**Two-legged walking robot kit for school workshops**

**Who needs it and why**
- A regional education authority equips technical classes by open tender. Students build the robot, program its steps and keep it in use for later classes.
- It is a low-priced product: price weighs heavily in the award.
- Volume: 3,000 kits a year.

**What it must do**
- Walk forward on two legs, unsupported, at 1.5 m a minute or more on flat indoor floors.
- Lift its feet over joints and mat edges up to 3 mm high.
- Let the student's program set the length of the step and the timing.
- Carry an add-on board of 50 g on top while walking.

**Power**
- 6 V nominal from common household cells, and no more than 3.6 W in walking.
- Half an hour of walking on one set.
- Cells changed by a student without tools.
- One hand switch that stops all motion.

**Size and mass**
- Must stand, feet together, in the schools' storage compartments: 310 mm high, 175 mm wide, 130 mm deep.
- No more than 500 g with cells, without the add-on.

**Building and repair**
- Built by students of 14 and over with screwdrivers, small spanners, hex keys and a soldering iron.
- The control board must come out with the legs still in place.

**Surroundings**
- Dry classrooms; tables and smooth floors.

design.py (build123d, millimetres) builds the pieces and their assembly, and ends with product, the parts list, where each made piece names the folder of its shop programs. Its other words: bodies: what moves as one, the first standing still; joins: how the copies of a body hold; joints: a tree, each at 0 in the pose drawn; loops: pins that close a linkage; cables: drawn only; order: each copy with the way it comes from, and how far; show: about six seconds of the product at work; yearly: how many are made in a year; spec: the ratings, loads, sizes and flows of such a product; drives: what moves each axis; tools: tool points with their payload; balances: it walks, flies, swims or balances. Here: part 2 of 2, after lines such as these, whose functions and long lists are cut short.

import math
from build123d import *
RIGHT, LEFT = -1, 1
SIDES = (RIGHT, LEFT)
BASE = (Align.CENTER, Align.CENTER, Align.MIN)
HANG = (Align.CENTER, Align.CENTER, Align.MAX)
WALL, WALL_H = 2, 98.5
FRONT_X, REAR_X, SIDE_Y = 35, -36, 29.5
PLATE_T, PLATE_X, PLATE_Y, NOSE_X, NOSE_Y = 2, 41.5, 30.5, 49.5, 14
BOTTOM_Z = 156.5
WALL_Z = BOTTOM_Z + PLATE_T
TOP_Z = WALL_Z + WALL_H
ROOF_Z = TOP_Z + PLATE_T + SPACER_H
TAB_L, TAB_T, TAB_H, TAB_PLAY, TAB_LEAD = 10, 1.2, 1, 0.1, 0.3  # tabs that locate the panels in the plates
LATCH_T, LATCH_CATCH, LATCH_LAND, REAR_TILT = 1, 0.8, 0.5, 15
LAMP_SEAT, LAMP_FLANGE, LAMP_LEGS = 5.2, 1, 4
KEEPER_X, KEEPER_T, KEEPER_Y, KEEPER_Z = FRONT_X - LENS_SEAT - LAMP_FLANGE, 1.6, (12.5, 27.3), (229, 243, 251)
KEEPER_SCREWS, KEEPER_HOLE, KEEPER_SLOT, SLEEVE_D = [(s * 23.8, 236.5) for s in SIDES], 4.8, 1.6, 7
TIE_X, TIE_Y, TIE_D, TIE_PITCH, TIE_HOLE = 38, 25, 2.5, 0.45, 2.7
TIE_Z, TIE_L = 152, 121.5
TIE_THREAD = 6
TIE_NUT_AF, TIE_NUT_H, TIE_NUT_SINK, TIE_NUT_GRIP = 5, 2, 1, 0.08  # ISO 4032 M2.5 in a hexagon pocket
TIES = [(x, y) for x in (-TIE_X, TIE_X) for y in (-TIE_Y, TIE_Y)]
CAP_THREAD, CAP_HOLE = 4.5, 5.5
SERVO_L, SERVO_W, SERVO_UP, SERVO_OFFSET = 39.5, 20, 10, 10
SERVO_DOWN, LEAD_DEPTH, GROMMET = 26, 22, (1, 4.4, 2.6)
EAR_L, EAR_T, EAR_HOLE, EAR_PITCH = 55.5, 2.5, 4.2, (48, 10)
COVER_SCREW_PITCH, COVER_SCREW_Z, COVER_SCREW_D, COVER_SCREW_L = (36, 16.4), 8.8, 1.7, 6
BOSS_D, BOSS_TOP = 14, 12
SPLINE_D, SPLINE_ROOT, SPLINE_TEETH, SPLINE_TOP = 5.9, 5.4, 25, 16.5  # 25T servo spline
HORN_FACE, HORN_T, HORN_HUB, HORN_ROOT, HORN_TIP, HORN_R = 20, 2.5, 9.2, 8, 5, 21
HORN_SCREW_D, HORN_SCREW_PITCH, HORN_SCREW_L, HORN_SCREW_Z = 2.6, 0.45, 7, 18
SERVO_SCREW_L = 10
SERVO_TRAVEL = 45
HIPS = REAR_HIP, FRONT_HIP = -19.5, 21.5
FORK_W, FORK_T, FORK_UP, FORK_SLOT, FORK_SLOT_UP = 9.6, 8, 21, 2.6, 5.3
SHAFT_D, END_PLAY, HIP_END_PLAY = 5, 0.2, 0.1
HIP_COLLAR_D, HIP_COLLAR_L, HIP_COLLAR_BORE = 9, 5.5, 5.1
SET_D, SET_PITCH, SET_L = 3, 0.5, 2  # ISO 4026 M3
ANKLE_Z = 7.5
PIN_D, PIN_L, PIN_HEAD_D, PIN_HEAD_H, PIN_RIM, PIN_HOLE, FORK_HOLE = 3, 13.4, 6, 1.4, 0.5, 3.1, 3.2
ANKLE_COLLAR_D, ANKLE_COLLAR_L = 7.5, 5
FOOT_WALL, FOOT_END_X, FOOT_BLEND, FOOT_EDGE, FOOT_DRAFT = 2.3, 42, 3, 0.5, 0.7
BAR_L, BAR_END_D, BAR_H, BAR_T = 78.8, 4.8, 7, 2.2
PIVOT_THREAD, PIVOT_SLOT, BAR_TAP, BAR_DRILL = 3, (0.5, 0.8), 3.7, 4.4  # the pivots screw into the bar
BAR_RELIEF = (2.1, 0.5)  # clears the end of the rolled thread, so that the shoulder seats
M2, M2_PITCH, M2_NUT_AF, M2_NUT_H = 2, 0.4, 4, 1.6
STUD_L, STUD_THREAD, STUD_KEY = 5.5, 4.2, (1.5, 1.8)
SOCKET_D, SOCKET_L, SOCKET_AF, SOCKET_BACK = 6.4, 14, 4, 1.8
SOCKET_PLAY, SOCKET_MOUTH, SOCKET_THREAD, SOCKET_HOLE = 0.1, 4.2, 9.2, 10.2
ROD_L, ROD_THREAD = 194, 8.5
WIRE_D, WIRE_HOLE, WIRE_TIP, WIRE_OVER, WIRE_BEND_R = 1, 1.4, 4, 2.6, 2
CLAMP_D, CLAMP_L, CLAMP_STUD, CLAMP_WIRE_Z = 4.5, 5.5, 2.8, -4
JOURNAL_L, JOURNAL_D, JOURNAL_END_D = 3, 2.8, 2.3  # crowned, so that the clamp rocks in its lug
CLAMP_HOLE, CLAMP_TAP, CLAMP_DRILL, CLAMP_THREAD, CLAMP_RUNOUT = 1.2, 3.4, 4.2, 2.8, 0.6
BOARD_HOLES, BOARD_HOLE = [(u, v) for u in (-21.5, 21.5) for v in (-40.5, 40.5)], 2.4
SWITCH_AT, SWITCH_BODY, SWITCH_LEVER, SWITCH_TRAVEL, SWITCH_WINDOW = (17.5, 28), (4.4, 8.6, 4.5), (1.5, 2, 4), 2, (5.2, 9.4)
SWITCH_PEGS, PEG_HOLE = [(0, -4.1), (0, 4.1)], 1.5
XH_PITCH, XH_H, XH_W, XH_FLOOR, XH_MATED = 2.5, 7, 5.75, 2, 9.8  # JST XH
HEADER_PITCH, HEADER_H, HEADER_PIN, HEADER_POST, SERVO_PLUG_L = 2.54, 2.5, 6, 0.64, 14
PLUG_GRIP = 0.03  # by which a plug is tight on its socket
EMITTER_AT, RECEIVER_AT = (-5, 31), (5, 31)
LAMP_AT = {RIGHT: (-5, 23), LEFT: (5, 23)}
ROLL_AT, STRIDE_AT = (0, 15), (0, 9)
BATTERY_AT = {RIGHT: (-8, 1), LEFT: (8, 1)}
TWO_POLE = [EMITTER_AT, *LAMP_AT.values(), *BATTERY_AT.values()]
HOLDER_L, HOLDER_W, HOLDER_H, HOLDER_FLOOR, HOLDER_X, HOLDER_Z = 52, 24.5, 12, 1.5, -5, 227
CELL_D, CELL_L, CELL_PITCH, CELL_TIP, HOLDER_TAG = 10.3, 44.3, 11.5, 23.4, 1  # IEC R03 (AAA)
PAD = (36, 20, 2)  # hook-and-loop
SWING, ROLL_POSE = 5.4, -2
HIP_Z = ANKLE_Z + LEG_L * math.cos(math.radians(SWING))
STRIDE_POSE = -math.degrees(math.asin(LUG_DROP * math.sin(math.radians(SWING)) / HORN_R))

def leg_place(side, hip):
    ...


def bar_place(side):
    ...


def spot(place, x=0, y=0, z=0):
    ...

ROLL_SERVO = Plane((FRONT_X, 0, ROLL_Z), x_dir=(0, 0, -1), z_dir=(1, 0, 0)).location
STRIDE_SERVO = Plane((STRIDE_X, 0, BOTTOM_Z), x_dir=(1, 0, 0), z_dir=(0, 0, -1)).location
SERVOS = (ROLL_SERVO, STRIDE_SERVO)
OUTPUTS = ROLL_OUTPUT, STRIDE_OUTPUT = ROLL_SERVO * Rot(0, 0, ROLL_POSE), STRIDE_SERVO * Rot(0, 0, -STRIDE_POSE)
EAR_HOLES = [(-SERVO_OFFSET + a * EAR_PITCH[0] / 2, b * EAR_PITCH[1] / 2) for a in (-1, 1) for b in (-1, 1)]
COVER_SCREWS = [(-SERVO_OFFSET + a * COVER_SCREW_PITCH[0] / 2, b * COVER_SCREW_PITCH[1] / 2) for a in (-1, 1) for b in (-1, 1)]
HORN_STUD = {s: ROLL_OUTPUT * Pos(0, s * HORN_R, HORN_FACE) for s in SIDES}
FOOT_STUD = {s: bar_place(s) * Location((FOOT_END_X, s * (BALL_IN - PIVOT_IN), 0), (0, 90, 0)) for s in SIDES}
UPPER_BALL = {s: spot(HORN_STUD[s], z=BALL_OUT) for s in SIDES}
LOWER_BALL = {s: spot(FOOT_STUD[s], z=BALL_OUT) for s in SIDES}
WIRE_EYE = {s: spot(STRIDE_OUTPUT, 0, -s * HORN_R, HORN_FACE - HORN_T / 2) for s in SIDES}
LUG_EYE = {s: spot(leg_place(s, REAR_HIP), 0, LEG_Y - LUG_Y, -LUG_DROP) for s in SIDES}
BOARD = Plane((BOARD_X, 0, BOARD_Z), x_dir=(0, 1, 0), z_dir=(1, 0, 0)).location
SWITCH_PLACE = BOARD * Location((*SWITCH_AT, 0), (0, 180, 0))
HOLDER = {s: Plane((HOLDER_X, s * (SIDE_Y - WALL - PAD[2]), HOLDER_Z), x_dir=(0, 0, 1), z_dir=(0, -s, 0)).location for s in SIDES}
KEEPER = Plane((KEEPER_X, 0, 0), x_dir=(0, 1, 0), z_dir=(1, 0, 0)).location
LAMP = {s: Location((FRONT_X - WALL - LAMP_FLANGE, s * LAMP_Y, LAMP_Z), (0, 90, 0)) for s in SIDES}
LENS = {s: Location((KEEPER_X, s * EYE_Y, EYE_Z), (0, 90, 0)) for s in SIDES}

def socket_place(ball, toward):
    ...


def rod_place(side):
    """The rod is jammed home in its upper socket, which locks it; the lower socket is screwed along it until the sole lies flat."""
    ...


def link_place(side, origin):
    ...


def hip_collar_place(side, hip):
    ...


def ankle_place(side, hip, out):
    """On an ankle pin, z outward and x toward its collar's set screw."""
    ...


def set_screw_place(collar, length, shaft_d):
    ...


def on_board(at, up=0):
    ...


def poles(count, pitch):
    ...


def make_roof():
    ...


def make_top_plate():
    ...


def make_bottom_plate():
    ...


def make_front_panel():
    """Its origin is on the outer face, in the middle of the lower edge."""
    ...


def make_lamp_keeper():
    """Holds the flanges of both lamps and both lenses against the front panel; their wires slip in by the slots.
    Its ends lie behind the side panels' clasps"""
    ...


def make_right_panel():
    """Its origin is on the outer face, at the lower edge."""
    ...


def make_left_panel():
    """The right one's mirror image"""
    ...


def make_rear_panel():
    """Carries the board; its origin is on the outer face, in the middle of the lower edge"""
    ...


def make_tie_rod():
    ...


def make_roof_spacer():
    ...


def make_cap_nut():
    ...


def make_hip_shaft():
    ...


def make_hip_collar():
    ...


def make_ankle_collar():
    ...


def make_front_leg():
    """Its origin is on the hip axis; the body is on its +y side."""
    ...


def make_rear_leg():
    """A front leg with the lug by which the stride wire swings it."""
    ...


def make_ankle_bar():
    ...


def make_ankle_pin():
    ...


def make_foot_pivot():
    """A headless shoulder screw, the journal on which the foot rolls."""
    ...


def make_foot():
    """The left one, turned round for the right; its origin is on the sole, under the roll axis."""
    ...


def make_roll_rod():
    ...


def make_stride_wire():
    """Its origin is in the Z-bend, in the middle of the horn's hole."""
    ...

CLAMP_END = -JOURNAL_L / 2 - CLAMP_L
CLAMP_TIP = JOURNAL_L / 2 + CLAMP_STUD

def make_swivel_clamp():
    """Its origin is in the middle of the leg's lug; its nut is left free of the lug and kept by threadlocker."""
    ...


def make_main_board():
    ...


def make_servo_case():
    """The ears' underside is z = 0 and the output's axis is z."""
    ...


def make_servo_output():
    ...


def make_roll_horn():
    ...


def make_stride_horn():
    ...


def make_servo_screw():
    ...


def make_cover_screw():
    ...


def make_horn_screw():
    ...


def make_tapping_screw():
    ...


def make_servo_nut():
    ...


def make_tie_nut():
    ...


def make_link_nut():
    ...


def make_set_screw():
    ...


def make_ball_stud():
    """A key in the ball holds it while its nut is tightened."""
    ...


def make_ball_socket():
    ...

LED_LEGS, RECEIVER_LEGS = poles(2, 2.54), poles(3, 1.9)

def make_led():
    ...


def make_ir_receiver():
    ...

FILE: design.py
def make_battery_holder():
    with BuildPart() as tray:
        with BuildSketch():
            RectangleRounded(HOLDER_L, HOLDER_W, 1)
        extrude(amount=HOLDER_H)
        with Locations((0, 0, HOLDER_FLOOR)):
            Box(HOLDER_L - 3, HOLDER_W - 2.2, HOLDER_H, align=BASE, mode=Mode.SUBTRACT)
            Box(HOLDER_L - 3, 1.2, 3, align=BASE)
        with Locations(*[(0, y, HOLDER_H - 2.6) for y in poles(2, HOLDER_W - 2.2)]):  # lips that the cells snap past
            Cylinder(0.8, HOLDER_L - 12, rotation=(0, 90, 0))
        with Locations((0, 0, HOLDER_H / 2)):  # room for fingers
            Box(HOLDER_L / 2, HOLDER_W, HOLDER_H, align=BASE, mode=Mode.SUBTRACT)
        with Locations(*[Location((-HOLDER_L / 2, y, HOLDER_FLOOR + CELL_D / 2), (0, 90, 0)) for y in poles(2, CELL_PITCH)]):
            Hole(1, 2)
    return tray.part


def battery_contact(tag):
    """Spring and stud at one end of the holder: two terminals with solder tags, or the bridge between the cells."""
    wall, level = HOLDER_L / 2 - 1.5, HOLDER_FLOOR + CELL_D / 2
    coil = Helix(pitch=1.2, height=wall - 0.4 - (CELL_L - CELL_TIP), radius=3, cone_angle=-20)
    with BuildPart() as spring:
        with BuildSketch(Plane(coil @ 0, z_dir=coil % 0)):
            Circle(0.3)
        sweep(path=coil, is_frenet=True)
    with BuildPart() as contact:
        with Locations(Location((-wall, 0, level), (0, 90, 0))):
            with Locations(*[(0, y) for y in poles(2, CELL_PITCH)]):
                Box(7, 8, 0.4, align=BASE)
                if tag:
                    Cylinder(1, 1.5 + HOLDER_TAG, align=HANG)
            if not tag:
                Box(2, CELL_PITCH, 0.4, align=BASE)
            with Locations((0, CELL_PITCH / 2)):
                Cylinder(1.6, wall - CELL_TIP, align=BASE)
            with Locations((0, -CELL_PITCH / 2, 0.35)):
                add(spring.part)
    return contact.part


def make_battery_terminals():
    return battery_contact(tag=True)


def make_battery_bridge():
    return battery_contact(tag=False)


def make_cell():
    with BuildPart() as cell:
        Cylinder(CELL_D / 2, CELL_L - 1.2, align=BASE)
        chamfer(cell.edges().filter_by(GeomType.CIRCLE), 0.4)
        Cylinder(1.85, CELL_L, align=BASE)
    return cell.part


def make_holder_pad():
    with BuildPart() as pad:
        Box(*PAD, align=HANG)
    return pad.part


def xh_socket(count):
    long = (count - 1) * XH_PITCH + 4.9
    with BuildPart() as socket:
        Box(long, XH_W, XH_H, align=BASE)
        with Locations((0, 0, XH_FLOOR)):
            Box(long - 1.5, XH_W - 1.5, XH_H, align=BASE, mode=Mode.SUBTRACT)
            with Locations((0, XH_W / 2)):
                Box(1.5, 2, XH_H, align=BASE, mode=Mode.SUBTRACT)  # keyway
    return socket.part


def xh_plug(count):
    long = (count - 1) * XH_PITCH + 4.9
    with BuildPart() as plug:
        with Locations((0, 0, XH_FLOOR)):
            Box(long - 1.5 + PLUG_GRIP, XH_W - 1.5 + PLUG_GRIP, XH_MATED - XH_FLOOR, align=BASE)
            with Locations((0, XH_W / 2 - 0.5)):
                Box(1.4, 1, XH_MATED - XH_FLOOR, align=BASE)  # key
    return plug.part


def make_servo_header():
    with BuildPart() as header:
        Box(3 * HEADER_PITCH, HEADER_PITCH, HEADER_H, align=BASE)
        with Locations(*[(x, 0) for x in poles(3, HEADER_PITCH)]):
            Box(HEADER_POST, HEADER_POST, HEADER_H + HEADER_PIN, align=BASE)
    return header.part


def make_servo_plug():
    with BuildPart() as plug:
        Box(3 * HEADER_PITCH, HEADER_PITCH, SERVO_PLUG_L, align=BASE)
        chamfer(plug.edges().filter_by(Axis.Z).group_by(Axis.Y)[-1], 0.6)
        with Locations(*[(x, 0) for x in poles(3, HEADER_PITCH)]):
            Box(HEADER_POST - PLUG_GRIP, HEADER_POST - PLUG_GRIP, HEADER_PIN + 1, align=BASE, mode=Mode.SUBTRACT)
    return plug.part


def make_switch_body():
    with BuildPart() as body:
        Box(*SWITCH_BODY, align=BASE)
        with Locations(*SWITCH_PEGS):
            Box(1.1, 0.3, 3, align=HANG)
        with Locations((0, 0, SWITCH_BODY[2])):
            Box(SWITCH_LEVER[0] + 0.2, SWITCH_LEVER[1] + SWITCH_TRAVEL, 2, align=HANG, mode=Mode.SUBTRACT)
    return body.part


def make_switch_lever():
    with BuildPart() as lever:
        with Locations((0, 0, SWITCH_BODY[2] - 1.9)):
            Box(*SWITCH_LEVER[:2], SWITCH_LEVER[2] + 1.9, align=BASE)
    return lever.part


if __name__ == "__main__":
    tie_rod, tie_nut, roof_spacer, cap_nut = make_tie_rod(), make_tie_nut(), make_roof_spacer(), make_cap_nut()
    servo_case, servo_output, cover_screw, horn_screw = make_servo_case(), make_servo_output(), make_cover_screw(), make_horn_screw()
    servo_screw, servo_nut, link_nut, set_screw = make_servo_screw(), make_servo_nut(), make_link_nut(), make_set_screw()
    hip_shaft, hip_collar, front_leg, rear_leg = make_hip_shaft(), make_hip_collar(), make_front_leg(), make_rear_leg()
    ankle_bar, ankle_pin, ankle_collar, foot, foot_pivot = make_ankle_bar(), make_ankle_pin(), make_ankle_collar(), make_foot(), make_foot_pivot()
    ball_stud, ball_socket, roll_rod, stride_wire, swivel_clamp = make_ball_stud(), make_ball_socket(), make_roll_rod(), make_stride_wire(), make_swivel_clamp()
    led, tapping_screw, holder, holder_pad, cell = make_led(), make_tapping_screw(), make_battery_holder(), make_holder_pad(), make_cell()
    terminals, bridge, servo_header, servo_plug = make_battery_terminals(), make_battery_bridge(), make_servo_header(), make_servo_plug()
    socket_2, plug_2 = xh_socket(2), xh_plug(2)
    legs = [(s, hip) for s in SIDES for hip in HIPS]
    ankle_collars = [ankle_place(s, hip, FORK_T / 2 + END_PLAY) for s, hip in legs]
    clamps = [link_place(s, LUG_EYE[s]) for s in SIDES]
    first_cell = Location((CELL_L - CELL_TIP, CELL_PITCH / 2, HOLDER_FLOOR + CELL_D / 2), (0, -90, 0))
    assembly = Compound(children=[
        Location((0, 0, BOTTOM_Z)) * make_bottom_plate(),  # Bottom plate-1
        Location((FRONT_X, 0, WALL_Z)) * make_front_panel(),  # Front panel-1
        Location((REAR_X, 0, WALL_Z)) * make_rear_panel(),  # Rear panel-1
        Location((0, -SIDE_Y, WALL_Z)) * make_right_panel(),  # Right panel-1
        Location((0, SIDE_Y, WALL_Z)) * make_left_panel(),  # Left panel-1
        Location((0, 0, TOP_Z)) * make_top_plate(),  # Top plate-1
        Location((0, 0, ROOF_Z)) * make_roof(),  # Roof-1
        *[Location((x, y, TIE_Z)) * tie_rod for x, y in TIES],  # Tie rod
        *[Location((x, y, BOTTOM_Z + TIE_NUT_SINK - TIE_NUT_H)) * tie_nut for x, y in TIES],  # Tie nut
        *[Location((x, y, TOP_Z + PLATE_T)) * roof_spacer for x, y in TIES],  # Roof spacer
        *[Location((x, y, ROOF_Z + PLATE_T)) * cap_nut for x, y in TIES],  # Cap nut
        *[servo * servo_case for servo in SERVOS],  # Servo case
        *[output * servo_output for output in OUTPUTS],  # Servo output
        *[servo * Pos(x, y, COVER_SCREW_Z) * cover_screw for servo in SERVOS for x, y in COVER_SCREWS],  # Servo cover screw
        *[servo * Pos(x, y, EAR_T) * servo_screw for servo in SERVOS for x, y in EAR_HOLES],  # Servo screw
        *[servo * Location((x, y, -WALL), (180, 0, 0)) * servo_nut for servo in SERVOS for x, y in EAR_HOLES],  # Servo nut
        ROLL_OUTPUT * make_roll_horn(),  # Roll horn-1
        STRIDE_OUTPUT * make_stride_horn(),  # Stride horn-1
        *[output * Pos(0, 0, HORN_SCREW_Z) * horn_screw for output in OUTPUTS],  # Horn screw
        *[Location((hip, 0, HIP_Z), (90, 0, 0)) * hip_shaft for hip in HIPS],  # Hip shaft
        *[hip_collar_place(s, hip) * hip_collar for s, hip in legs],  # Hip collar
        *[set_screw_place(hip_collar_place(s, hip), HIP_COLLAR_L, SHAFT_D) * set_screw for s, hip in legs],  # Hip set screw
        *[leg_place(s, REAR_HIP) * rear_leg for s in SIDES],  # Rear leg
        *[leg_place(s, FRONT_HIP) * front_leg for s in SIDES],  # Front leg
        *[bar_place(s) * ankle_bar for s in SIDES],  # Ankle bar
        *[ankle_place(s, hip, -FORK_T / 2) * ankle_pin for s, hip in legs],  # Ankle pin
        *[place * ankle_collar for place in ankle_collars],  # Ankle collar
        *[set_screw_place(place, ANKLE_COLLAR_L, PIN_D) * set_screw for place in ankle_collars],  # Ankle set screw
        *[bar_place(s) * Location((0, 0, -ANKLE_Z), (0, 0, 90 - s * 90)) * foot for s in SIDES],  # Foot
        *[bar_place(s) * Location((way * BAR_L / 2, 0, 0), (0, way * 90, 0)) * foot_pivot for s in SIDES for way in (-1, 1)],  # Foot pivot
        *[stud[s] * ball_stud for s in SIDES for stud in (HORN_STUD, FOOT_STUD)],  # Ball stud
        *[stud[s] * Pos(0, 0, -grip - M2_NUT_H) * link_nut for s in SIDES for stud, grip in ((HORN_STUD, HORN_T), (FOOT_STUD, FOOT_WALL))],  # Ball nut
        *[socket_place(a[s], b[s]) * ball_socket for s in SIDES for a, b in ((UPPER_BALL, LOWER_BALL), (LOWER_BALL, UPPER_BALL))],  # Ball socket
        *[rod_place(s) * roll_rod for s in SIDES],  # Roll rod
        *[link_place(s, WIRE_EYE[s]) * stride_wire for s in SIDES],  # Stride wire
        *[place * swivel_clamp for place in clamps],  # Swivel clamp
        *[place * Pos(0, 0, JOURNAL_L / 2) * link_nut for place in clamps],  # Clamp nut
        *[place * Location((0, 0, CLAMP_WIRE_Z + CLAMP_HOLE / 2 - WIRE_D - SET_L), (180, 0, 0)) * set_screw for place in clamps],  # Clamp set screw
        BOARD * make_main_board(),  # Main board-1
        *[on_board(at) * tapping_screw for at in BOARD_HOLES],  # Board screw
        SWITCH_PLACE * make_switch_body(),  # Switch body-1
        SWITCH_PLACE * Pos(0, SWITCH_TRAVEL / 2) * make_switch_lever(),  # Switch lever-1
        *[on_board(at) * socket_2 for at in TWO_POLE],  # Two-pole socket
        *[on_board(at) * plug_2 for at in TWO_POLE],  # Two-pole plug
        on_board(RECEIVER_AT) * xh_socket(3),  # Three-pole socket-1
        on_board(RECEIVER_AT) * xh_plug(3),  # Three-pole plug-1
        *[on_board(at) * servo_header for at in (ROLL_AT, STRIDE_AT)],  # Servo header
        *[on_board(at, HEADER_H) * servo_plug for at in (ROLL_AT, STRIDE_AT)],  # Servo plug
        *[LAMP[s] * led for s in SIDES],  # Red LED
        LENS[RIGHT] * led,  # IR emitter-1
        LENS[LEFT] * make_ir_receiver(),  # IR receiver-1
        KEEPER * make_lamp_keeper(),  # Lamp keeper-1
        *[KEEPER * Location((y, z, -KEEPER_T), (180, 0, 0)) * tapping_screw for y, z in KEEPER_SCREWS],  # Keeper screw
        *[HOLDER[s] * holder_pad for s in SIDES],  # Holder pad
        *[HOLDER[s] * holder for s in SIDES],  # Battery holder
        *[HOLDER[s] * terminals for s in SIDES],  # Battery terminals
        *[HOLDER[s] * Rot(0, 0, 180) * bridge for s in SIDES],  # Battery bridge
        *[HOLDER[s] * Rot(0, 0, turn) * first_cell * cell for s in SIDES for turn in (0, 180)],  # Cell
    ])


# ---------------------------------------------------------------- product

BLACK, NICKEL = "#2c2c3a plastic", "nickel"
SERVO = "hobby servo standard 41 g, plastic gears, 180 deg travel, 4.8 to 6 V, 0.33 N m, 0.2 s for 60 deg"
HOLDER_NAME = "battery holder 2 x AAA, 52 x 24.5 x 12, solder tags"
SWITCH = "slide switch SPDT, 8.6 x 4.4, 2 mm travel, lever 4, 0.1 A at 12 V"
NAMES = {RIGHT: "right", LEFT: "left"}
X, Y, Z = [1, 0, 0], [0, 1, 0], [0, 0, 1]


def xyz(point):
    return [round(v, 3) for v in point]


def way(place, x=0, y=0, z=0):
    return xyz(spot(place, x, y, z) - place.position)


def copies(name, *numbers):
    return [f"{name}-{n}" for n in numbers]


def single(name, side):
    return f"{name}-{SIDES.index(side) + 1}"


def pair(name, side):
    """Rear and front on the legs, upper and lower on the rods."""
    return copies(name, 2 * SIDES.index(side) + 1, 2 * SIDES.index(side) + 2)


def thread(male, d, pitch, start, end):
    return {"male": male, "d": d, "pitch": pitch, "from": list(start), "to": list(end)}


def screw_thread(d, pitch, length):
    return [thread(True, d, pitch, (0, 0, 0), (0, 0, -length))]


def made(folder, material, finish, *threads):
    return {"folder": folder, "material": material, "finish": finish, **({"threads": list(threads)} if threads else {})}


def bought(name, material, finish, grams, **more):
    return {"bought": name, "material": material, "finish": finish, "grams": grams, **more}


def collar_thread(d, length, bore):
    return thread(False, SET_D, SET_PITCH, (d / 2, 0, length / 2), (bore / 2, 0, length / 2))


def rod_threads(d, pitch, length, threaded):
    return thread(True, d, pitch, (0, 0, 0), (0, 0, threaded)), thread(True, d, pitch, (0, 0, length), (0, 0, length - threaded))


pieces = {
    **{name: made(name.lower().replace(" ", "_"), "ABS", BLACK) for name in (
        "Bottom plate", "Top plate", "Roof", "Front panel", "Rear panel", "Right panel", "Left panel", "Lamp keeper", "Foot")},
    # On one foot the stance legs give 3 to the side; unfilled they would give 9, and the free foot would drag
    **{name: made(name.lower().replace(" ", "_"), "PA6-GF30", BLACK) for name in ("Front leg", "Rear leg")},
    "Tie rod": made("tie_rod", "stainless steel 304", "stainless steel", *rod_threads(TIE_D, TIE_PITCH, TIE_L, TIE_THREAD)),
    "Roof spacer": made("roof_spacer", "brass C360", NICKEL),
    "Cap nut": made("cap_nut", "zinc", NICKEL, thread(False, TIE_D, TIE_PITCH, (0, 0, 0), (0, 0, CAP_THREAD))),
    "Hip shaft": made("hip_shaft", "stainless steel 303", "stainless steel"),
    "Hip collar": made("hip_collar", "brass C360", NICKEL, collar_thread(HIP_COLLAR_D, HIP_COLLAR_L, HIP_COLLAR_BORE)),
    "Ankle bar": made("ankle_bar", "mild steel S235", NICKEL, *[thread(False, M2, M2_PITCH, (w * (BAR_L / 2 - BAR_RELIEF[1]), 0, 0), (w * (BAR_L / 2 - BAR_TAP), 0, 0)) for w in (-1, 1)]),
    "Ankle pin": made("ankle_pin", "cold-heading steel C10C", NICKEL),
    "Ankle collar": made("ankle_collar", "brass C360", "brass", collar_thread(ANKLE_COLLAR_D, ANKLE_COLLAR_L, PIN_HOLE)),
    "Foot pivot": made("foot_pivot", "cold-heading steel C10C", NICKEL, *screw_thread(M2, M2_PITCH, PIVOT_THREAD)),
    "Roll rod": made("roll_rod", "stainless steel 304", "stainless steel", *rod_threads(M2, M2_PITCH, ROD_L, ROD_THREAD)),
    "Stride wire": made("stride_wire", "spring steel", "steel"),
    "Swivel clamp": made("swivel_clamp", "brass C360", NICKEL, thread(True, M2, M2_PITCH, (0, 0, CLAMP_TIP), (0, 0, CLAMP_TIP - CLAMP_THREAD)),
                         thread(False, SET_D, SET_PITCH, (0, 0, CLAMP_END), (0, 0, CLAMP_END + CLAMP_TAP))),
    "Main board": made("main_board", "FR4", "green plastic"),
    "Servo case": bought(SERVO, "ABS", "#24242e plastic", 39.9),
    "Servo output": bought(SERVO, "PA6", "white plastic", 0.3, threads=[thread(False, HORN_SCREW_D, HORN_SCREW_PITCH, (0, 0, SPLINE_TOP), (0, 0, SPLINE_TOP - HORN_SCREW_L))]),
    "Servo cover screw": bought(SERVO, "steel", NICKEL, 0.2),  # they come in the servo and reach further into its case
    "Roll horn": bought("servo horn 25T, two arms, 47 long, outer holes 2.1", "PA6", "white plastic", 1),
    "Stride horn": bought("servo horn 25T, two arms, 47 long, outer holes 1.4, countersunk", "PA6", "white plastic", 1),
    "Horn screw": bought("servo horn screw M2.6 x 7, cross recess", "steel", "blackened steel", 0.6, threads=screw_thread(HORN_SCREW_D, HORN_SCREW_PITCH, HORN_SCREW_L)),
    "Servo screw": bought("truss head screw JIS B1111 M3 x 10, cross recess", "steel", NICKEL, 0.8, threads=screw_thread(3, 0.5, SERVO_SCREW_L)),
    "Servo nut": {"bought": "ISO10511 M3"},
    "Tie nut": {"bought": "ISO4032 M2.5"},
    "Ball stud": bought("model ball stud 4.8, M2 x 5.5, hexagon socket 1.5", "brass", NICKEL, 0.9,
                        threads=[thread(True, M2, M2_PITCH, (0, 0, -STUD_L), (0, 0, STUD_THREAD - STUD_L))]),
    "Ball socket": bought("model ball link socket for a 4.8 ball, M2, 14 long", "PA6", BLACK, 0.2,
                          threads=[thread(False, M2, M2_PITCH, (SOCKET_L, 0, 0), (SOCKET_L - SOCKET_THREAD, 0, 0))]),
    **{name: {"bought": "ISO4032 M2"} for name in ("Ball nut", "Clamp nut")},
    **{name: {"bought": "ISO4026 M3x2"} for name in ("Hip set screw", "Ankle set screw", "Clamp set screw")},
    **{name: {"bought": "TAPPING 2.2x6.5"} for name in ("Board screw", "Keeper screw")},
    "Switch body": bought(SWITCH, "steel", "zinc steel", 0.4),
    "Switch lever": bought(SWITCH, "acetal (POM)", "light grey plastic", 0.04),
    "Two-pole socket": bought("JST XH board socket B2B-XH-A, 3 A", "PA6", "white plastic", 0.25),
    "Two-pole plug": bought("JST XH plug XHP-2 with contacts, 3 A", "PA6", "white plastic", 0.25),
    "Three-pole socket": bought("JST XH board socket B3B-XH-A, 3 A", "PA6", "white plastic", 0.35),
    "Three-pole plug": bought("JST XH plug XHP-3 with contacts, 3 A", "PA6", "white plastic", 0.35),
    "Servo header": bought("pin header 1x3, 2.54 mm pitch, straight, 3 A", "PBT", "black plastic", 0.2),
    "Servo plug": bought("servo plug, 3 poles at 2.54, chamfer-keyed, 3 A", "PBT", "black plastic", 0.5),
    "Red LED": bought("LED 5 mm, red, 2 V 10 mA", "epoxy", "#b8202a plastic", 0.3),
    "IR emitter": bought("infrared LED 5 mm, 940 nm, 1.3 V 20 mA", "epoxy", "#101018 plastic", 0.3),
    "IR receiver": bought("infrared receiver 36 kHz in a 5 mm dome, 5 V 1 mA", "epoxy", "#101018 plastic", 0.3),
    "Holder pad": bought("self-adhesive hook-and-loop pad 36 x 20", "fabric", "black fabric", 0.5),
    "Battery holder": bought(HOLDER_NAME, "ABS", "black plastic", 4),
    "Battery terminals": bought(HOLDER_NAME, "spring steel", NICKEL, 0.4, flexible=True),  # the springs are drawn as the cells squeeze them
    "Battery bridge": bought(HOLDER_NAME, "spring steel", NICKEL, 0.4, flexible=True),
    "Cell": {"bought": "CELL AAA", "grams": 11.5},
}

bodies = {
    "body": ["Bottom plate-1"],
    "roll horn": ["Servo output-1", "Roll horn-1", "Horn screw-1", *copies("Ball stud", 1, 3), *copies("Ball nut", 1, 3)],
    "stride horn": ["Servo output-2", "Stride horn-1", "Horn screw-2"],
    "switch": ["Switch lever-1"],
}
# The servos' ranges are the controller's. Each has all of its own; beyond 28 of stride the controller keeps the roll under 20,
#   or the trailing roll rod would touch the bottom plate's nose
joints = [
    {"name": "roll", "type": "hinge", "on": "body", "moves": "roll horn", "at": xyz(spot(ROLL_SERVO, z=BOSS_TOP)), "axis": X,
     "range": [-SERVO_TRAVEL - ROLL_POSE, SERVO_TRAVEL - ROLL_POSE]},
    {"name": "stride", "type": "hinge", "on": "body", "moves": "stride horn", "at": xyz(spot(STRIDE_SERVO, z=BOSS_TOP)), "axis": Z,
     "range": [round(-SERVO_TRAVEL - STRIDE_POSE, 1), round(SERVO_TRAVEL - STRIDE_POSE, 1)]},
    {"name": "power", "type": "slide", "on": "body", "moves": "switch", "at": xyz(spot(SWITCH_PLACE, z=SWITCH_BODY[2])), "axis": Z, "range": [-SWITCH_TRAVEL, 0]},
]
loops = []
# The hip shafts and ankle pins are free to turn in both their holes; they count to the body and to the legs
for s, name in NAMES.items():
    rear, front, ankle, sole, rod, link = (f"{name} {part}" for part in ("rear leg", "front leg", "ankle bar", "foot", "roll rod", "stride link"))
    for k, (body, leg) in enumerate(((rear, "Rear leg"), (front, "Front leg"))):
        bodies[body] = [single(leg, s), *(pair(part, s)[k] for part in ("Ankle pin", "Ankle collar", "Ankle set screw"))]
    bodies[ankle] = [single("Ankle bar", s), *pair("Foot pivot", s)]
    bodies[sole] = [single("Foot", s), pair("Ball stud", s)[1], pair("Ball nut", s)[1]]
    bodies[rod] = [single("Roll rod", s), *pair("Ball socket", s)]
    bodies[link] = [single(part, s) for part in ("Stride wire", "Swivel clamp", "Clamp nut", "Clamp set screw")]
    down = xyz((LOWER_BALL[s] - UPPER_BALL[s]).normalized())
    joints += [
        {"name": f"{name} rear hip", "type": "hinge", "on": "body", "moves": rear, "at": xyz(leg_place(s, REAR_HIP).position), "axis": Y},
        {"name": f"{name} front hip", "type": "hinge", "on": "body", "moves": front, "at": xyz(leg_place(s, FRONT_HIP).position), "axis": Y},
        {"name": f"{name} ankle pitch", "type": "hinge", "on": rear, "moves": ankle, "at": xyz(ankle_place(s, REAR_HIP, 0).position), "axis": Y},
        {"name": f"{name} ankle roll", "type": "hinge", "on": ankle, "moves": sole, "at": xyz(bar_place(s).position), "axis": X},
        {"name": f"{name} rod ball", "type": "ball", "on": "roll horn", "moves": rod, "at": xyz(UPPER_BALL[s]), "axis": down},
        # Not a ball, but a Z-bend that swivels and rocks in the horn's hole
        {"name": f"{name} wire eye", "type": "ball", "on": "stride horn", "moves": link, "at": xyz(WIRE_EYE[s]), "axis": xyz((LUG_EYE[s] - WIRE_EYE[s]).normalized())},
    ]
    loops += [
        {"between": [ankle, front], "at": xyz(ankle_place(s, FRONT_HIP, 0).position), "axis": Y},
        {"between": [rod, sole], "type": "ball", "at": xyz(LOWER_BALL[s]), "axis": X},
        # Not a ball, but a crowned journal that swivels and rocks in the lug
        {"between": [link, rear], "type": "ball", "at": xyz(LUG_EYE[s]), "axis": Z},
    ]

SOCKETS = [*copies("Two-pole socket", 1, 2, 3, 4, 5), "Three-pole socket-1", *copies("Servo header", 1, 2)]
PLUGS = [*copies("Two-pole plug", 1, 2, 3, 4, 5), "Three-pole plug-1", *copies("Servo plug", 1, 2)]
DOMES = ["Red LED-1", "Red LED-2", "IR emitter-1", "IR receiver-1"]
PANELS = {RIGHT: "Right panel-1", LEFT: "Left panel-1"}
joins = [
    *[[part, "Main board-1", "solder"] for part in (*SOCKETS, "Switch body-1")],
    # The plugs hold by their sprung contacts and come off by hand
    *[[plug, socket, "press"] for plug, socket in zip(PLUGS, SOCKETS)],
    *[[f"Tie nut-{n}", "Bottom plate-1", "press"] for n in (1, 2, 3, 4)],
    *[[panel, other, "snap"] for panel in PANELS.values() for other in ("Bottom plate-1", "Rear panel-1")],
    *[[cell, single("Battery holder", s), "snap"] for s in SIDES for cell in pair("Cell", s)],
    *[[f"Ball socket-{n}", f"Ball stud-{n}", "snap"] for n in (1, 3)],
    # Each pad is two self-adhesive halves, which peel apart to change the cells
    *[[single("Holder pad", s), other, "glue"] for s in SIDES for other in (PANELS[s], single("Battery holder", s))],
    # Removable threadlocker, of a kind that is safe on ABS, on the threads that turn or shake
    *[[f"Tie nut-{n}", f"Tie rod-{n}", "glue"] for n in (1, 2, 3, 4)],
    *[[pivot, single("Ankle bar", s), "glue"] for s in SIDES for pivot in pair("Foot pivot", s)],
    *[[nut, stud, "glue"] for s in SIDES for nut, stud in zip(pair("Ball nut", s), pair("Ball stud", s))],
    *[[single(part, s), single("Swivel clamp", s), "glue"] for s in SIDES for part in ("Clamp nut", "Clamp set screw")],
    *[[f"{joint} set screw-{n}", f"{joint} collar-{n}", "glue"] for joint in ("Hip", "Ankle") for n in (1, 2, 3, 4)],
]


def put(names, direction=None, travel=15, **more):
    return {"put": [names] if isinstance(names, str) else names, **({"from": xyz(direction), "travel": travel} if direction else {}), **more}


def back(direction):
    return [-v for v in direction]


def servo_steps(k, outward):
    four = range(4 * k + 1, 4 * k + 5)
    return [
        put(copies("Servo nut", *four), back(outward)),
        put([f"Servo case-{k + 1}", f"Servo output-{k + 1}", *copies("Servo cover screw", *four)], outward, 35),
        put(copies("Servo screw", *four), outward),
    ]


def side_steps(s):
    inward = [0, -s, 0]
    return [
        put(PANELS[s]), put(single("Holder pad", s), inward),
        put([single(part, s) for part in ("Battery holder", "Battery terminals", "Battery bridge")], inward),
        put(pair("Cell", s), inward),
    ]

def leg_steps(s):
    outward, up = [0, s, 0], way(leg_place(s, REAR_HIP), z=1)
    return [
        put(single("Ankle bar", s)),
        put([single("Rear leg", s), single("Front leg", s)], up),
        put(pair("Ankle pin", s), back(outward), 18),
        put(pair("Ankle collar", s), outward),
        *[put(screw, way(ankle_place(s, REAR_HIP, 0), x=1), 4) for screw in pair("Ankle set screw", s)],
        put(single("Foot", s), back(Z), 20),
        put(pair("Foot pivot", s)[0], back(X)), put(pair("Foot pivot", s)[1], X),
        put(pair("Ball stud", s)[1], X), put(pair("Ball nut", s)[1], back(X)),
        put(single("Swivel clamp", s), back(Z)), put(single("Clamp nut", s), Z),
    ]


def rod_steps(s):
    up = (UPPER_BALL[s] - LOWER_BALL[s]).normalized()
    return [put(single("Roll rod", s)), put(pair("Ball socket", s)[0], up), put(pair("Ball socket", s)[1], -up)]


# The four walls lock to each other and to the bottom plate, and stand without the top plate.
# The cells are changed from above, without tools: cap nuts, roof and top plate come off. With the rear tie rods pushed down out of
#   their pockets too and both latches pressed in, the rear panel comes out with board and switch; legs and linkages stay on.
order = [
    put("Bottom plate-1"), *servo_steps(1, back(Z)),
    {"group": "face", "steps": [
        put("Front panel-1"), *servo_steps(0, X), put(DOMES, back(X)),
        put("Lamp keeper-1", back(X), 20), put(copies("Keeper screw", 1, 2), back(X))]},
    put("@face", Z, 50),
    *[{"group": f"{NAMES[s]} side", "steps": side_steps(s)} for s in SIDES],
    *[put(f"@{NAMES[s]} side", path=[[0, 0, 4], [0, s * 30, 0]]) for s in SIDES],
    {"group": "back", "steps": [
        put("Main board-1"), put(SOCKETS, X), put(["Switch body-1", "Switch lever-1"], back(X)),
        put("Rear panel-1", back(X)), put(copies("Board screw", 1, 2, 3, 4), X), put(PLUGS, X, 9)]},
    # The rear panel is stood in its pockets, leaning back, and swung up until its latches click
    put("@back", way(Rot(0, -REAR_TILT, 0), z=1), 110, turn={"at": [REAR_X, 0, WALL_Z - TAB_H / 2], "axis": Y, "angle": -REAR_TILT}),
    put(copies("Hip shaft", 1, 2), Y, 85),
    # Each nut is locked on its rod beforehand, and is then the head of a long bolt
    *[{"group": f"tie {n}", "steps": [put(f"Tie rod-{n}"), put(f"Tie nut-{n}", back(Z))]} for n in (1, 2, 3, 4)],
    *[put(f"@tie {n}", back(Z), 125) for n in (1, 2, 3, 4)],
    put("Top plate-1", Z, 20),
    put(copies("Roof spacer", 1, 2, 3, 4), Z, 20),
    put("Roof-1", Z),
    put(copies("Cap nut", 1, 2, 3, 4), Z),
    put("Stride horn-1", back(Z)), put("Horn screw-2", back(Z)),
    {"group": "rocker", "steps": [put("Roll horn-1"), put(copies("Ball stud", 1, 3), X), put(copies("Ball nut", 1, 3), back(X))]},
    put("@rocker", X), put("Horn screw-1", X),
]
for s, name in NAMES.items():
    order += [
        {"group": f"{name} leg", "steps": leg_steps(s)}, put(f"@{name} leg", [0, s, 0], 35),
        put(pair("Hip collar", s), [0, s, 0]),
        put(pair("Hip set screw", s), way(hip_collar_place(s, REAR_HIP), x=1), 4),
        put(single("Stride wire", s), in_place="threaded"),  # hooked into the horn, then slid through the clamp
        put(single("Clamp set screw", s), back(Z)),
        {"group": f"{name} rod", "steps": rod_steps(s)}, put(f"@{name} rod", way(socket_place(UPPER_BALL[s], LOWER_BALL[s]), z=1)),
    ]

# The gait. The horn stands at LEVEL when the robot is upright with its feet together; the slanted rods move that by EASE for each
#   degree of stride, so the controller lets the horn follow. The four leans are counted from there.
LEVEL, EASE, STEP = -3, 0.19, 28
LEAN_SHIFT, LEAN_PUSH, LEAN_START, LEAN_END = 7, 21, 15, 16
NEUTRAL = round(-STRIDE_POSE, 1)


def step(onto, start, end):
    """It shifts toward the leading foot, rocks onto it with a short push, eases so as not to tip, and swings the other foot past.
    The body then leans 13 degrees, and the free foot is about 10 clear."""
    def move(lean, stride, seconds):
        return {"move": {"roll": round(LEVEL - EASE * (stride - NEUTRAL) + onto * lean, 1), "stride": round(stride, 1)}, "seconds": seconds}
    return [move(LEAN_SHIFT, start, 0.6), move(LEAN_PUSH, start, 0.12), move(LEAN_START, start, 0.1), move(LEAN_END, end, 0.9)]


LEFT_AHEAD, RIGHT_AHEAD = NEUTRAL - STEP, NEUTRAL + STEP
show = [
    *step(LEFT, 0, RIGHT_AHEAD), *step(RIGHT, RIGHT_AHEAD, LEFT_AHEAD), *step(LEFT, LEFT_AHEAD, RIGHT_AHEAD), *step(RIGHT, RIGHT_AHEAD, 0),
    {"move": {"roll": 0}, "seconds": 0.6},
]


def wire(d, colour, *points):
    return {"d": d, "finish": f"{colour} plastic", "through": [["body", xyz(at), xyz(heading)] for at, heading in points]}


def at_plug(at, pole, height):
    return spot(on_board(at, height), pole), back(X)


def dome_wires(place, legs, at, colours):
    """From the legs of a lamp or lens, through the keeper, in a slack bow over the roll servo and down the middle, clear of the holders."""
    _, y, z = place.position
    side, over = math.copysign(1, y), (z + TOP_Z) / 2 - 1
    return [wire(0.9, colour, (spot(place, leg, 0, -LAMP_LEGS), back(X)), ((KEEPER_X - LAMP_LEGS - 1, y, z - leg), back(X)),
                 ((15, side * 12, over - 2 - leg), Vector(-1, -2 * side, (over - z) / 6).normalized()), ((6, at[0] + pole, over - leg), back(X)), at_plug(at, pole, XH_MATED))
            for leg, pole, colour in zip(legs, poles(len(legs), XH_PITCH), colours)]


def servo_wires(servo, at, *route):
    outlet = spot(servo, SERVO_L / 2 - SERVO_OFFSET + GROMMET[0], 0, -LEAD_DEPTH)
    return [wire(1.2, colour, (outlet + (0, y, 0), way(servo, x=1)), *[((x, y, z), heading) for x, z, heading in route], at_plug(at, pole, HEADER_H + SERVO_PLUG_L))
            for y, pole, colour in zip(poles(3, 1.25), poles(3, HEADER_PITCH), ("brown", "red", "orange"))]


def battery_wires(s):
    """They hang in a loop beside the stride servo, long enough to lift the holder out of the body."""
    wires = []
    for y, pole, colour in zip(poles(2, CELL_PITCH), poles(2, XH_PITCH), ("black", "red")):
        tag = spot(HOLDER[s], -HOLDER_L / 2 - HOLDER_TAG, y, HOLDER_FLOOR + CELL_D / 2)
        plug = at_plug(BATTERY_AT[s], pole, XH_MATED)
        loop = [((tag.X, s * 22, 177), back(Z)), ((tag.X, s * 17, 172), [0, -s, 0]), ((tag.X, s * 12, 177), Z), ((tag.X, s * 12, 186), Z)]
        wires.append(wire(1.2, colour, (tag, back(Z)), *loop, ((tag.X, plug[0].Y, tag.Z + 3), Z), plug))
    return wires


# Rail VBAT: four alkaline or NiMH AAA cells in series, 6 V (6.5 new, 4.8 rechargeable), 0.6 A in walking and 1.4 A with both servos
#   stalled. Each holder's two wires reach J1 or J2; then come the resettable fuse F1 (holds 1.5 A) and the transistors Q2 and Q1 (6 A),
#   source to source: Q2 blocks reversed cells. The slide switch SW1 carries only their gates, and is also the stop: it cuts both servos.
# Rail VCC: 5 V, 50 mA, from the low-dropout regulator U2 (100 mA, 30 V in), for the ATmega8L (U1), the lamps, the infrared link and
#   the sounder. D1 and C7 before it bridge the servos' dips.
# U1 gets its fuses and its infrared bootloader through the ISP header J7, which is reached from above with the top plate off.
# An add-on board takes VCC, the I2C bus and two analogue inputs from J6, a keyed JST PH socket of six poles that no other lead fits.
# Roll servo: J3, pulses from PB1. Stride servo: J4, pulses from PB2. Each has its driver and potentiometer inside.
# Red LEDs: sockets D2 and D3, from PD2 and PB0. Infrared emitter: socket D4, between PB3 (36 kHz) and TXD. Receiver: J5, to RXD.
cables = [
    *[w for s in SIDES for w in battery_wires(s)],
    *servo_wires(ROLL_SERVO, ROLL_AT, (8, 195, back(X)), (3, 200, Z), (3, 215, Z)),
    *servo_wires(STRIDE_SERVO, STRIDE_AT, (29.5, 182.8, Z), (25, 187.2, back(X)), (5, 187.2, back(X)), (-3, 195, Z), (-3, 211, Z)),
    *[w for s in SIDES for w in dome_wires(LAMP[s], LED_LEGS, LAMP_AT[s], ("black", "red"))],
    *dome_wires(LENS[RIGHT], LED_LEGS, EMITTER_AT, ("black", "blue")),
    *dome_wires(LENS[LEFT], RECEIVER_LEGS, RECEIVER_AT, ("yellow", "black", "red")),
]

product = {
    "name": "YETI two-servo walking robot kit",
    "yearly": 3000,
    "pieces": pieces,
    "bodies": bodies,
    "joins": joins,
    "joints": joints,
    "loops": loops,
    # Peak and speed are the servo's at 4.8 V; it has no continuous rating, so rated is a third of its stall
    "drives": [{"joint": joint, "by": [f"Servo case-{k}", f"Servo output-{k}"], "rated": 0.11, "peak": 0.33, "speed": 300, "brake": False}
               for k, joint in enumerate(("roll", "stride"), 1)],
    "tools": [{"on": "Roof-1", "at": [0, 0, ROOF_Z + PLATE_T], "payload_kg": 0.05}],
    "balances": True,
    "cables": cables,
    "order": order,
    "show": show,
    "spec": {"size": [None, 155, 278], "grams": 425, "volts": 6, "watts": 3.6},
}
